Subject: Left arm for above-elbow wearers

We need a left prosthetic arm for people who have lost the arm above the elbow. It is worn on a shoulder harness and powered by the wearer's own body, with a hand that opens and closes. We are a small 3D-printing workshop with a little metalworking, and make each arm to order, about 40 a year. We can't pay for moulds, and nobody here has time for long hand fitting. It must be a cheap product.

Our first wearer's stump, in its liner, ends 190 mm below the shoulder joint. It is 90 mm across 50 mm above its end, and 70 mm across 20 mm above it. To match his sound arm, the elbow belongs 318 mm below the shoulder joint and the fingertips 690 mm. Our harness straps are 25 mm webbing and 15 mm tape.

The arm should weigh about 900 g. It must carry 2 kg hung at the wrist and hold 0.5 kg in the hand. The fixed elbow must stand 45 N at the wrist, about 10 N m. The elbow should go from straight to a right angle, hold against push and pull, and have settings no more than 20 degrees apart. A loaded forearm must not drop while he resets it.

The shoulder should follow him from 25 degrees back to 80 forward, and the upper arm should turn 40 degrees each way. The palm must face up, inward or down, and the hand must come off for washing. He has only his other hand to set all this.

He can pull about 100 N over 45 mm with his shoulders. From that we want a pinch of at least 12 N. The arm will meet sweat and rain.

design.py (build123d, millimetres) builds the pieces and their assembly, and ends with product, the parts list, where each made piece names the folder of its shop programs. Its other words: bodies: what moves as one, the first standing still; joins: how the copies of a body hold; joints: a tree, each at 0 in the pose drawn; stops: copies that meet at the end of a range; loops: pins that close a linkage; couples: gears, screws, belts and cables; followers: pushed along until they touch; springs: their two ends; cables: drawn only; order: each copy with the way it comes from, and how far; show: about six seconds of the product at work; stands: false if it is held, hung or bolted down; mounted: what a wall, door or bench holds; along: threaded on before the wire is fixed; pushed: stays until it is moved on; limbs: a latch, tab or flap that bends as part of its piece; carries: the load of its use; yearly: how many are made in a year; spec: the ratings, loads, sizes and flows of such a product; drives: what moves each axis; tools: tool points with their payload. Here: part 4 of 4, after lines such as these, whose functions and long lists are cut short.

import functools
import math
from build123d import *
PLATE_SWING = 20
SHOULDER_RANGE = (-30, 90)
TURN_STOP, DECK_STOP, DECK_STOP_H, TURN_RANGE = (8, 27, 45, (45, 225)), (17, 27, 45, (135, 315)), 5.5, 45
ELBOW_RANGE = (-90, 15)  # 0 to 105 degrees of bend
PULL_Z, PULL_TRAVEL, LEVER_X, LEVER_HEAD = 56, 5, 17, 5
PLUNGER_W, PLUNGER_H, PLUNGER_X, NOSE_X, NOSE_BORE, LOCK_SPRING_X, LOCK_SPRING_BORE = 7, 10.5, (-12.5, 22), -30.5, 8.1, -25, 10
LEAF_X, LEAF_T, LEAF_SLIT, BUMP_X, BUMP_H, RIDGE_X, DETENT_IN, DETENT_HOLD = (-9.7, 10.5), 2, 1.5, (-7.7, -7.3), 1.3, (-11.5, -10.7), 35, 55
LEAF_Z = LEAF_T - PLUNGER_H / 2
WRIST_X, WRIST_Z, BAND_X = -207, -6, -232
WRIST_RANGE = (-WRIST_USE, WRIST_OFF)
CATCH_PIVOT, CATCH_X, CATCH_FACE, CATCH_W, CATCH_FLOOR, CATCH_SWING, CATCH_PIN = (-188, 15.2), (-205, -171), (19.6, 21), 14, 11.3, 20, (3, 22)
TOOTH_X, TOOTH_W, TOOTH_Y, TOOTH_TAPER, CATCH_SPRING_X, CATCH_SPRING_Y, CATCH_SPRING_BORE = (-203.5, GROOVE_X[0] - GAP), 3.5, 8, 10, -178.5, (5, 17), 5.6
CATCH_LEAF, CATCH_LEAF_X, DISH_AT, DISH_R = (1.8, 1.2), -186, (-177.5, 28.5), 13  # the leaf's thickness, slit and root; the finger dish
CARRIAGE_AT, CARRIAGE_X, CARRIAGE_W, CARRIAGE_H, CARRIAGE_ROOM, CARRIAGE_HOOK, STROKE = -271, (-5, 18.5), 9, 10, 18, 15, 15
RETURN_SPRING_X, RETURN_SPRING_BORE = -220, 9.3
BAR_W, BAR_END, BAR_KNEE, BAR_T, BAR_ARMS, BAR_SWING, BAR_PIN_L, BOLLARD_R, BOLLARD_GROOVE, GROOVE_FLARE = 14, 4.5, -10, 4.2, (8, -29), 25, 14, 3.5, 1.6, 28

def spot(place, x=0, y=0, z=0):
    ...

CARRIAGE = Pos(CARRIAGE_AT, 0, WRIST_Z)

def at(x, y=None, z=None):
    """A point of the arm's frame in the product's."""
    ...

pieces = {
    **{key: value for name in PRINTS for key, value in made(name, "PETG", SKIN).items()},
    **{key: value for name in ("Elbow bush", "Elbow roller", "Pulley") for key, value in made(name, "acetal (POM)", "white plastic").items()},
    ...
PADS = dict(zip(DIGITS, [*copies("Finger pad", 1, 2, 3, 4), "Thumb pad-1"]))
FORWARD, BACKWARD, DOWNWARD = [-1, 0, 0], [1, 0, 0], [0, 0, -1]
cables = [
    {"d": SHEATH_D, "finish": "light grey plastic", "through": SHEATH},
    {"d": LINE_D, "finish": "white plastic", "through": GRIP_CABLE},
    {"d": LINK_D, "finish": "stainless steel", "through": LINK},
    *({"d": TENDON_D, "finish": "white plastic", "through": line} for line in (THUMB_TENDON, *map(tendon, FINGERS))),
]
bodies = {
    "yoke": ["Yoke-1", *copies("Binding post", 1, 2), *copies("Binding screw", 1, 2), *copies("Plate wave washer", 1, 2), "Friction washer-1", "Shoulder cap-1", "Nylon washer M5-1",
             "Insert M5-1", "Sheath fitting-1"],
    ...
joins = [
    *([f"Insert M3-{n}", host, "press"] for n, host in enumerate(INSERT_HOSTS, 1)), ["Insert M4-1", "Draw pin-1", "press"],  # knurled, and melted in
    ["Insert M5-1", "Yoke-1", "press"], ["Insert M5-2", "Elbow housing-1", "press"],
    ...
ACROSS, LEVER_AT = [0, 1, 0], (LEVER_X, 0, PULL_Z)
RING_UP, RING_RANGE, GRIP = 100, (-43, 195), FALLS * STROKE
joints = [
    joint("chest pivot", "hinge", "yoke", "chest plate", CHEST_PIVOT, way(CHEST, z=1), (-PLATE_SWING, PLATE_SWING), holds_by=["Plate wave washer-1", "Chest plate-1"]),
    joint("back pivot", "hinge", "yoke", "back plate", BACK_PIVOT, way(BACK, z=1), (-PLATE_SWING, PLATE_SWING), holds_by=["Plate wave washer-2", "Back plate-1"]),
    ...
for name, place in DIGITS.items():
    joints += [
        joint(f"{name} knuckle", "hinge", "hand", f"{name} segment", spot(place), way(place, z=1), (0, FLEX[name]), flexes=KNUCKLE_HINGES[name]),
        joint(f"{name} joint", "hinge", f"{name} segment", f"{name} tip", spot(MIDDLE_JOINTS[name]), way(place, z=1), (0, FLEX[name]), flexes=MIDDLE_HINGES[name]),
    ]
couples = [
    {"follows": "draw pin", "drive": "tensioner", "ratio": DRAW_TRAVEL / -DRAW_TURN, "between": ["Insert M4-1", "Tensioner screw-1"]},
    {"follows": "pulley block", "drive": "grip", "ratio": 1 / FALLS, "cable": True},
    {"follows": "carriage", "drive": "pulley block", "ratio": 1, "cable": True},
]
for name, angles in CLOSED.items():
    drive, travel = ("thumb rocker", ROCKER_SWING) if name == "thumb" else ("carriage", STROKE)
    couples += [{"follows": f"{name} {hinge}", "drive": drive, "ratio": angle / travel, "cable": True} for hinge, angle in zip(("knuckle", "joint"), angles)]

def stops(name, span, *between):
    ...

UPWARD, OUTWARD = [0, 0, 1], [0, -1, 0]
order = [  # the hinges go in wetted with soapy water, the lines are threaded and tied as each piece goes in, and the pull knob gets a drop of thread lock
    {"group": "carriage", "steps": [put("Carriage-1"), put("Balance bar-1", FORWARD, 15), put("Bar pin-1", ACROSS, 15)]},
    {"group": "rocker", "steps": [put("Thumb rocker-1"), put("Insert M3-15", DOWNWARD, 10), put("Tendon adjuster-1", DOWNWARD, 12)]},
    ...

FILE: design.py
product = {
    "name": "NIOP body-powered above-elbow prosthesis with shoulder harness",
    "yearly": 40,
    "pieces": pieces,
    "bodies": bodies,
    "joins": joins,
    "joints": joints,
    "drives": [],  # body-powered: no axis has a motor
    "couples": couples,
    "loops": [{"between": ["plunger", "pawl"], "type": "slot", "at": at(LEVER_AT), "axis": ACROSS, "along": UPWARD}],
    "stops": [
        *stops("chest pivot", (-PLATE_SWING, PLATE_SWING), "Chest plate-1", "Yoke-1"), *stops("back pivot", (-PLATE_SWING, PLATE_SWING), "Back plate-1", "Yoke-1"),
        *stops("grip", [0], "Strap slider-1", "Yoke-1"), *stops("grip", [GRIP], PADS["index"], PADS["thumb"]), *stops("ring", RING_RANGE[:1], "Pull ring-1", "Elbow housing-1"),
        *stops("ring", RING_RANGE[1:], "Pull ring-1", "Lower module-1"),
        *stops("shoulder", SHOULDER_RANGE, "Socket-1", "Yoke-1"), *stops("upper arm turn", (-TURN_RANGE, TURN_RANGE), "Socket floor-1", "Lower module-1"),
        *stops("lock", [0], "Pawl-1", "Sector-1"), *stops("lock", [PULL_TRAVEL], "Plunger-1", "Elbow housing-1"), *stops("elbow", ELBOW_RANGE, "Tongue-1", "Elbow housing-1"),
        *stops("wrist catch", [0], "Wrist catch-1", "Wrist band-1"), *stops("wrist catch", [CATCH_SWING], "Wrist catch-1", "Forearm shell-1"),
        *stops("wrist", WRIST_RANGE, "Wrist band-1", "Forearm shell-1"), *stops("balance bar", (-BAR_SWING, BAR_SWING), "Balance bar-1", "Carriage-1"),
    ],
    "springs": [
        {"copy": "Lock spring-1", "from": ["upper arm", at(LOCK_SPRING_X, 0, PULL_Z)], "to": ["plunger", at(PLUNGER_X[0], 0, PULL_Z)]},
        {"copy": "Catch spring-1", "from": ["forearm", at(CATCH_SPRING_X, CATCH_SPRING_Y[0], WRIST_Z)], "to": ["wrist catch", at(CATCH_SPRING_X, CATCH_SPRING_Y[1], WRIST_Z)]},
        {"copy": "Return spring-1", "from": ["hand", at(RETURN_SPRING_X, 0, WRIST_Z)], "to": ["carriage", at(spot(CARRIAGE, CARRIAGE_X[1]))]},
    ],
    "limbs": [
        {"name": "lock detent", "of": "Plunger-1", "box": [[LEAF_X[0] - 0.5, -PLUNGER_W, -PLUNGER_H], [LEAF_X[1] - 1, PLUNGER_W, LEAF_Z + LEAF_SLIT / 2]],
         "at": at(LEAF_X[1] - 1, 0, PULL_Z + LEAF_Z - LEAF_T / 2), "axis": ACROSS, "range": [0, 4]},
        {"name": "wrist detent", "of": "Wrist catch-1", "box": [[CATCH_LEAF_X + 0.6, 0, CATCH_W / 2 - CATCH_LEAF[0] - CATCH_LEAF[1] / 2], [CATCH_X[1] + 1, 30, CATCH_W]],
         "at": at(CATCH_LEAF_X + 0.6, CATCH_PIVOT[1], WRIST_Z + (CATCH_W - CATCH_LEAF[0]) / 2), "axis": ACROSS, "range": [0, 4]},
    ],
    "followers": [
        {"joint": "lock detent", "between": ["lock detent", "Elbow housing-1"], "toward": -1},
        {"joint": "wrist detent", "between": ["wrist detent", "Forearm shell-1"], "toward": -1},
        {"joint": "thumb rocker", "between": ["Thumb rocker-1", "Bar pin-1"], "pushed": True},
    ],
    "cables": cables,
    "order": order,
    "show": [
        {"move": {"ring": RING_UP}, "seconds": 0.3}, {"move": {"lock": PULL_TRAVEL}, "seconds": 0.2},
        {"move": {"shoulder": 35, "elbow": -60}, "seconds": 1.2}, {"move": {"lock": 0, "wrist catch": CATCH_SWING}, "seconds": 0.2},
        {"move": {"wrist": 45, "upper arm turn": -20}, "seconds": 0.7}, {"move": {"wrist catch": 0}, "seconds": 0.2},
        {"move": {"grip": GRIP}, "seconds": 0.8}, {"move": {"lock": PULL_TRAVEL}, "seconds": 0.2},
        {"move": {"shoulder": 0, "elbow": 15, "upper arm turn": 0}, "seconds": 1.3}, {"move": {"lock": 0}, "seconds": 0.2}, {"move": {"grip": 0}, "seconds": 0.7},
    ],
    "tools": [{"on": "Palm-1", "at": at(-300, 30, -15), "payload_kg": 0.5}],
    "carries": [{"on": ["Wrist band-1"], "newtons": 20}],
    "stands": False,
    "mounted": ["Yoke-1"],  # it is strapped to the wearer by its two plates, with webbing that is cut at the fitting
    "spec": {
        "grams": 900,
        "loads": [{"on": "Wrist band-1", "newtons": 45, "way": DOWNWARD}],  # 10 N m on the locked elbow
    },
}
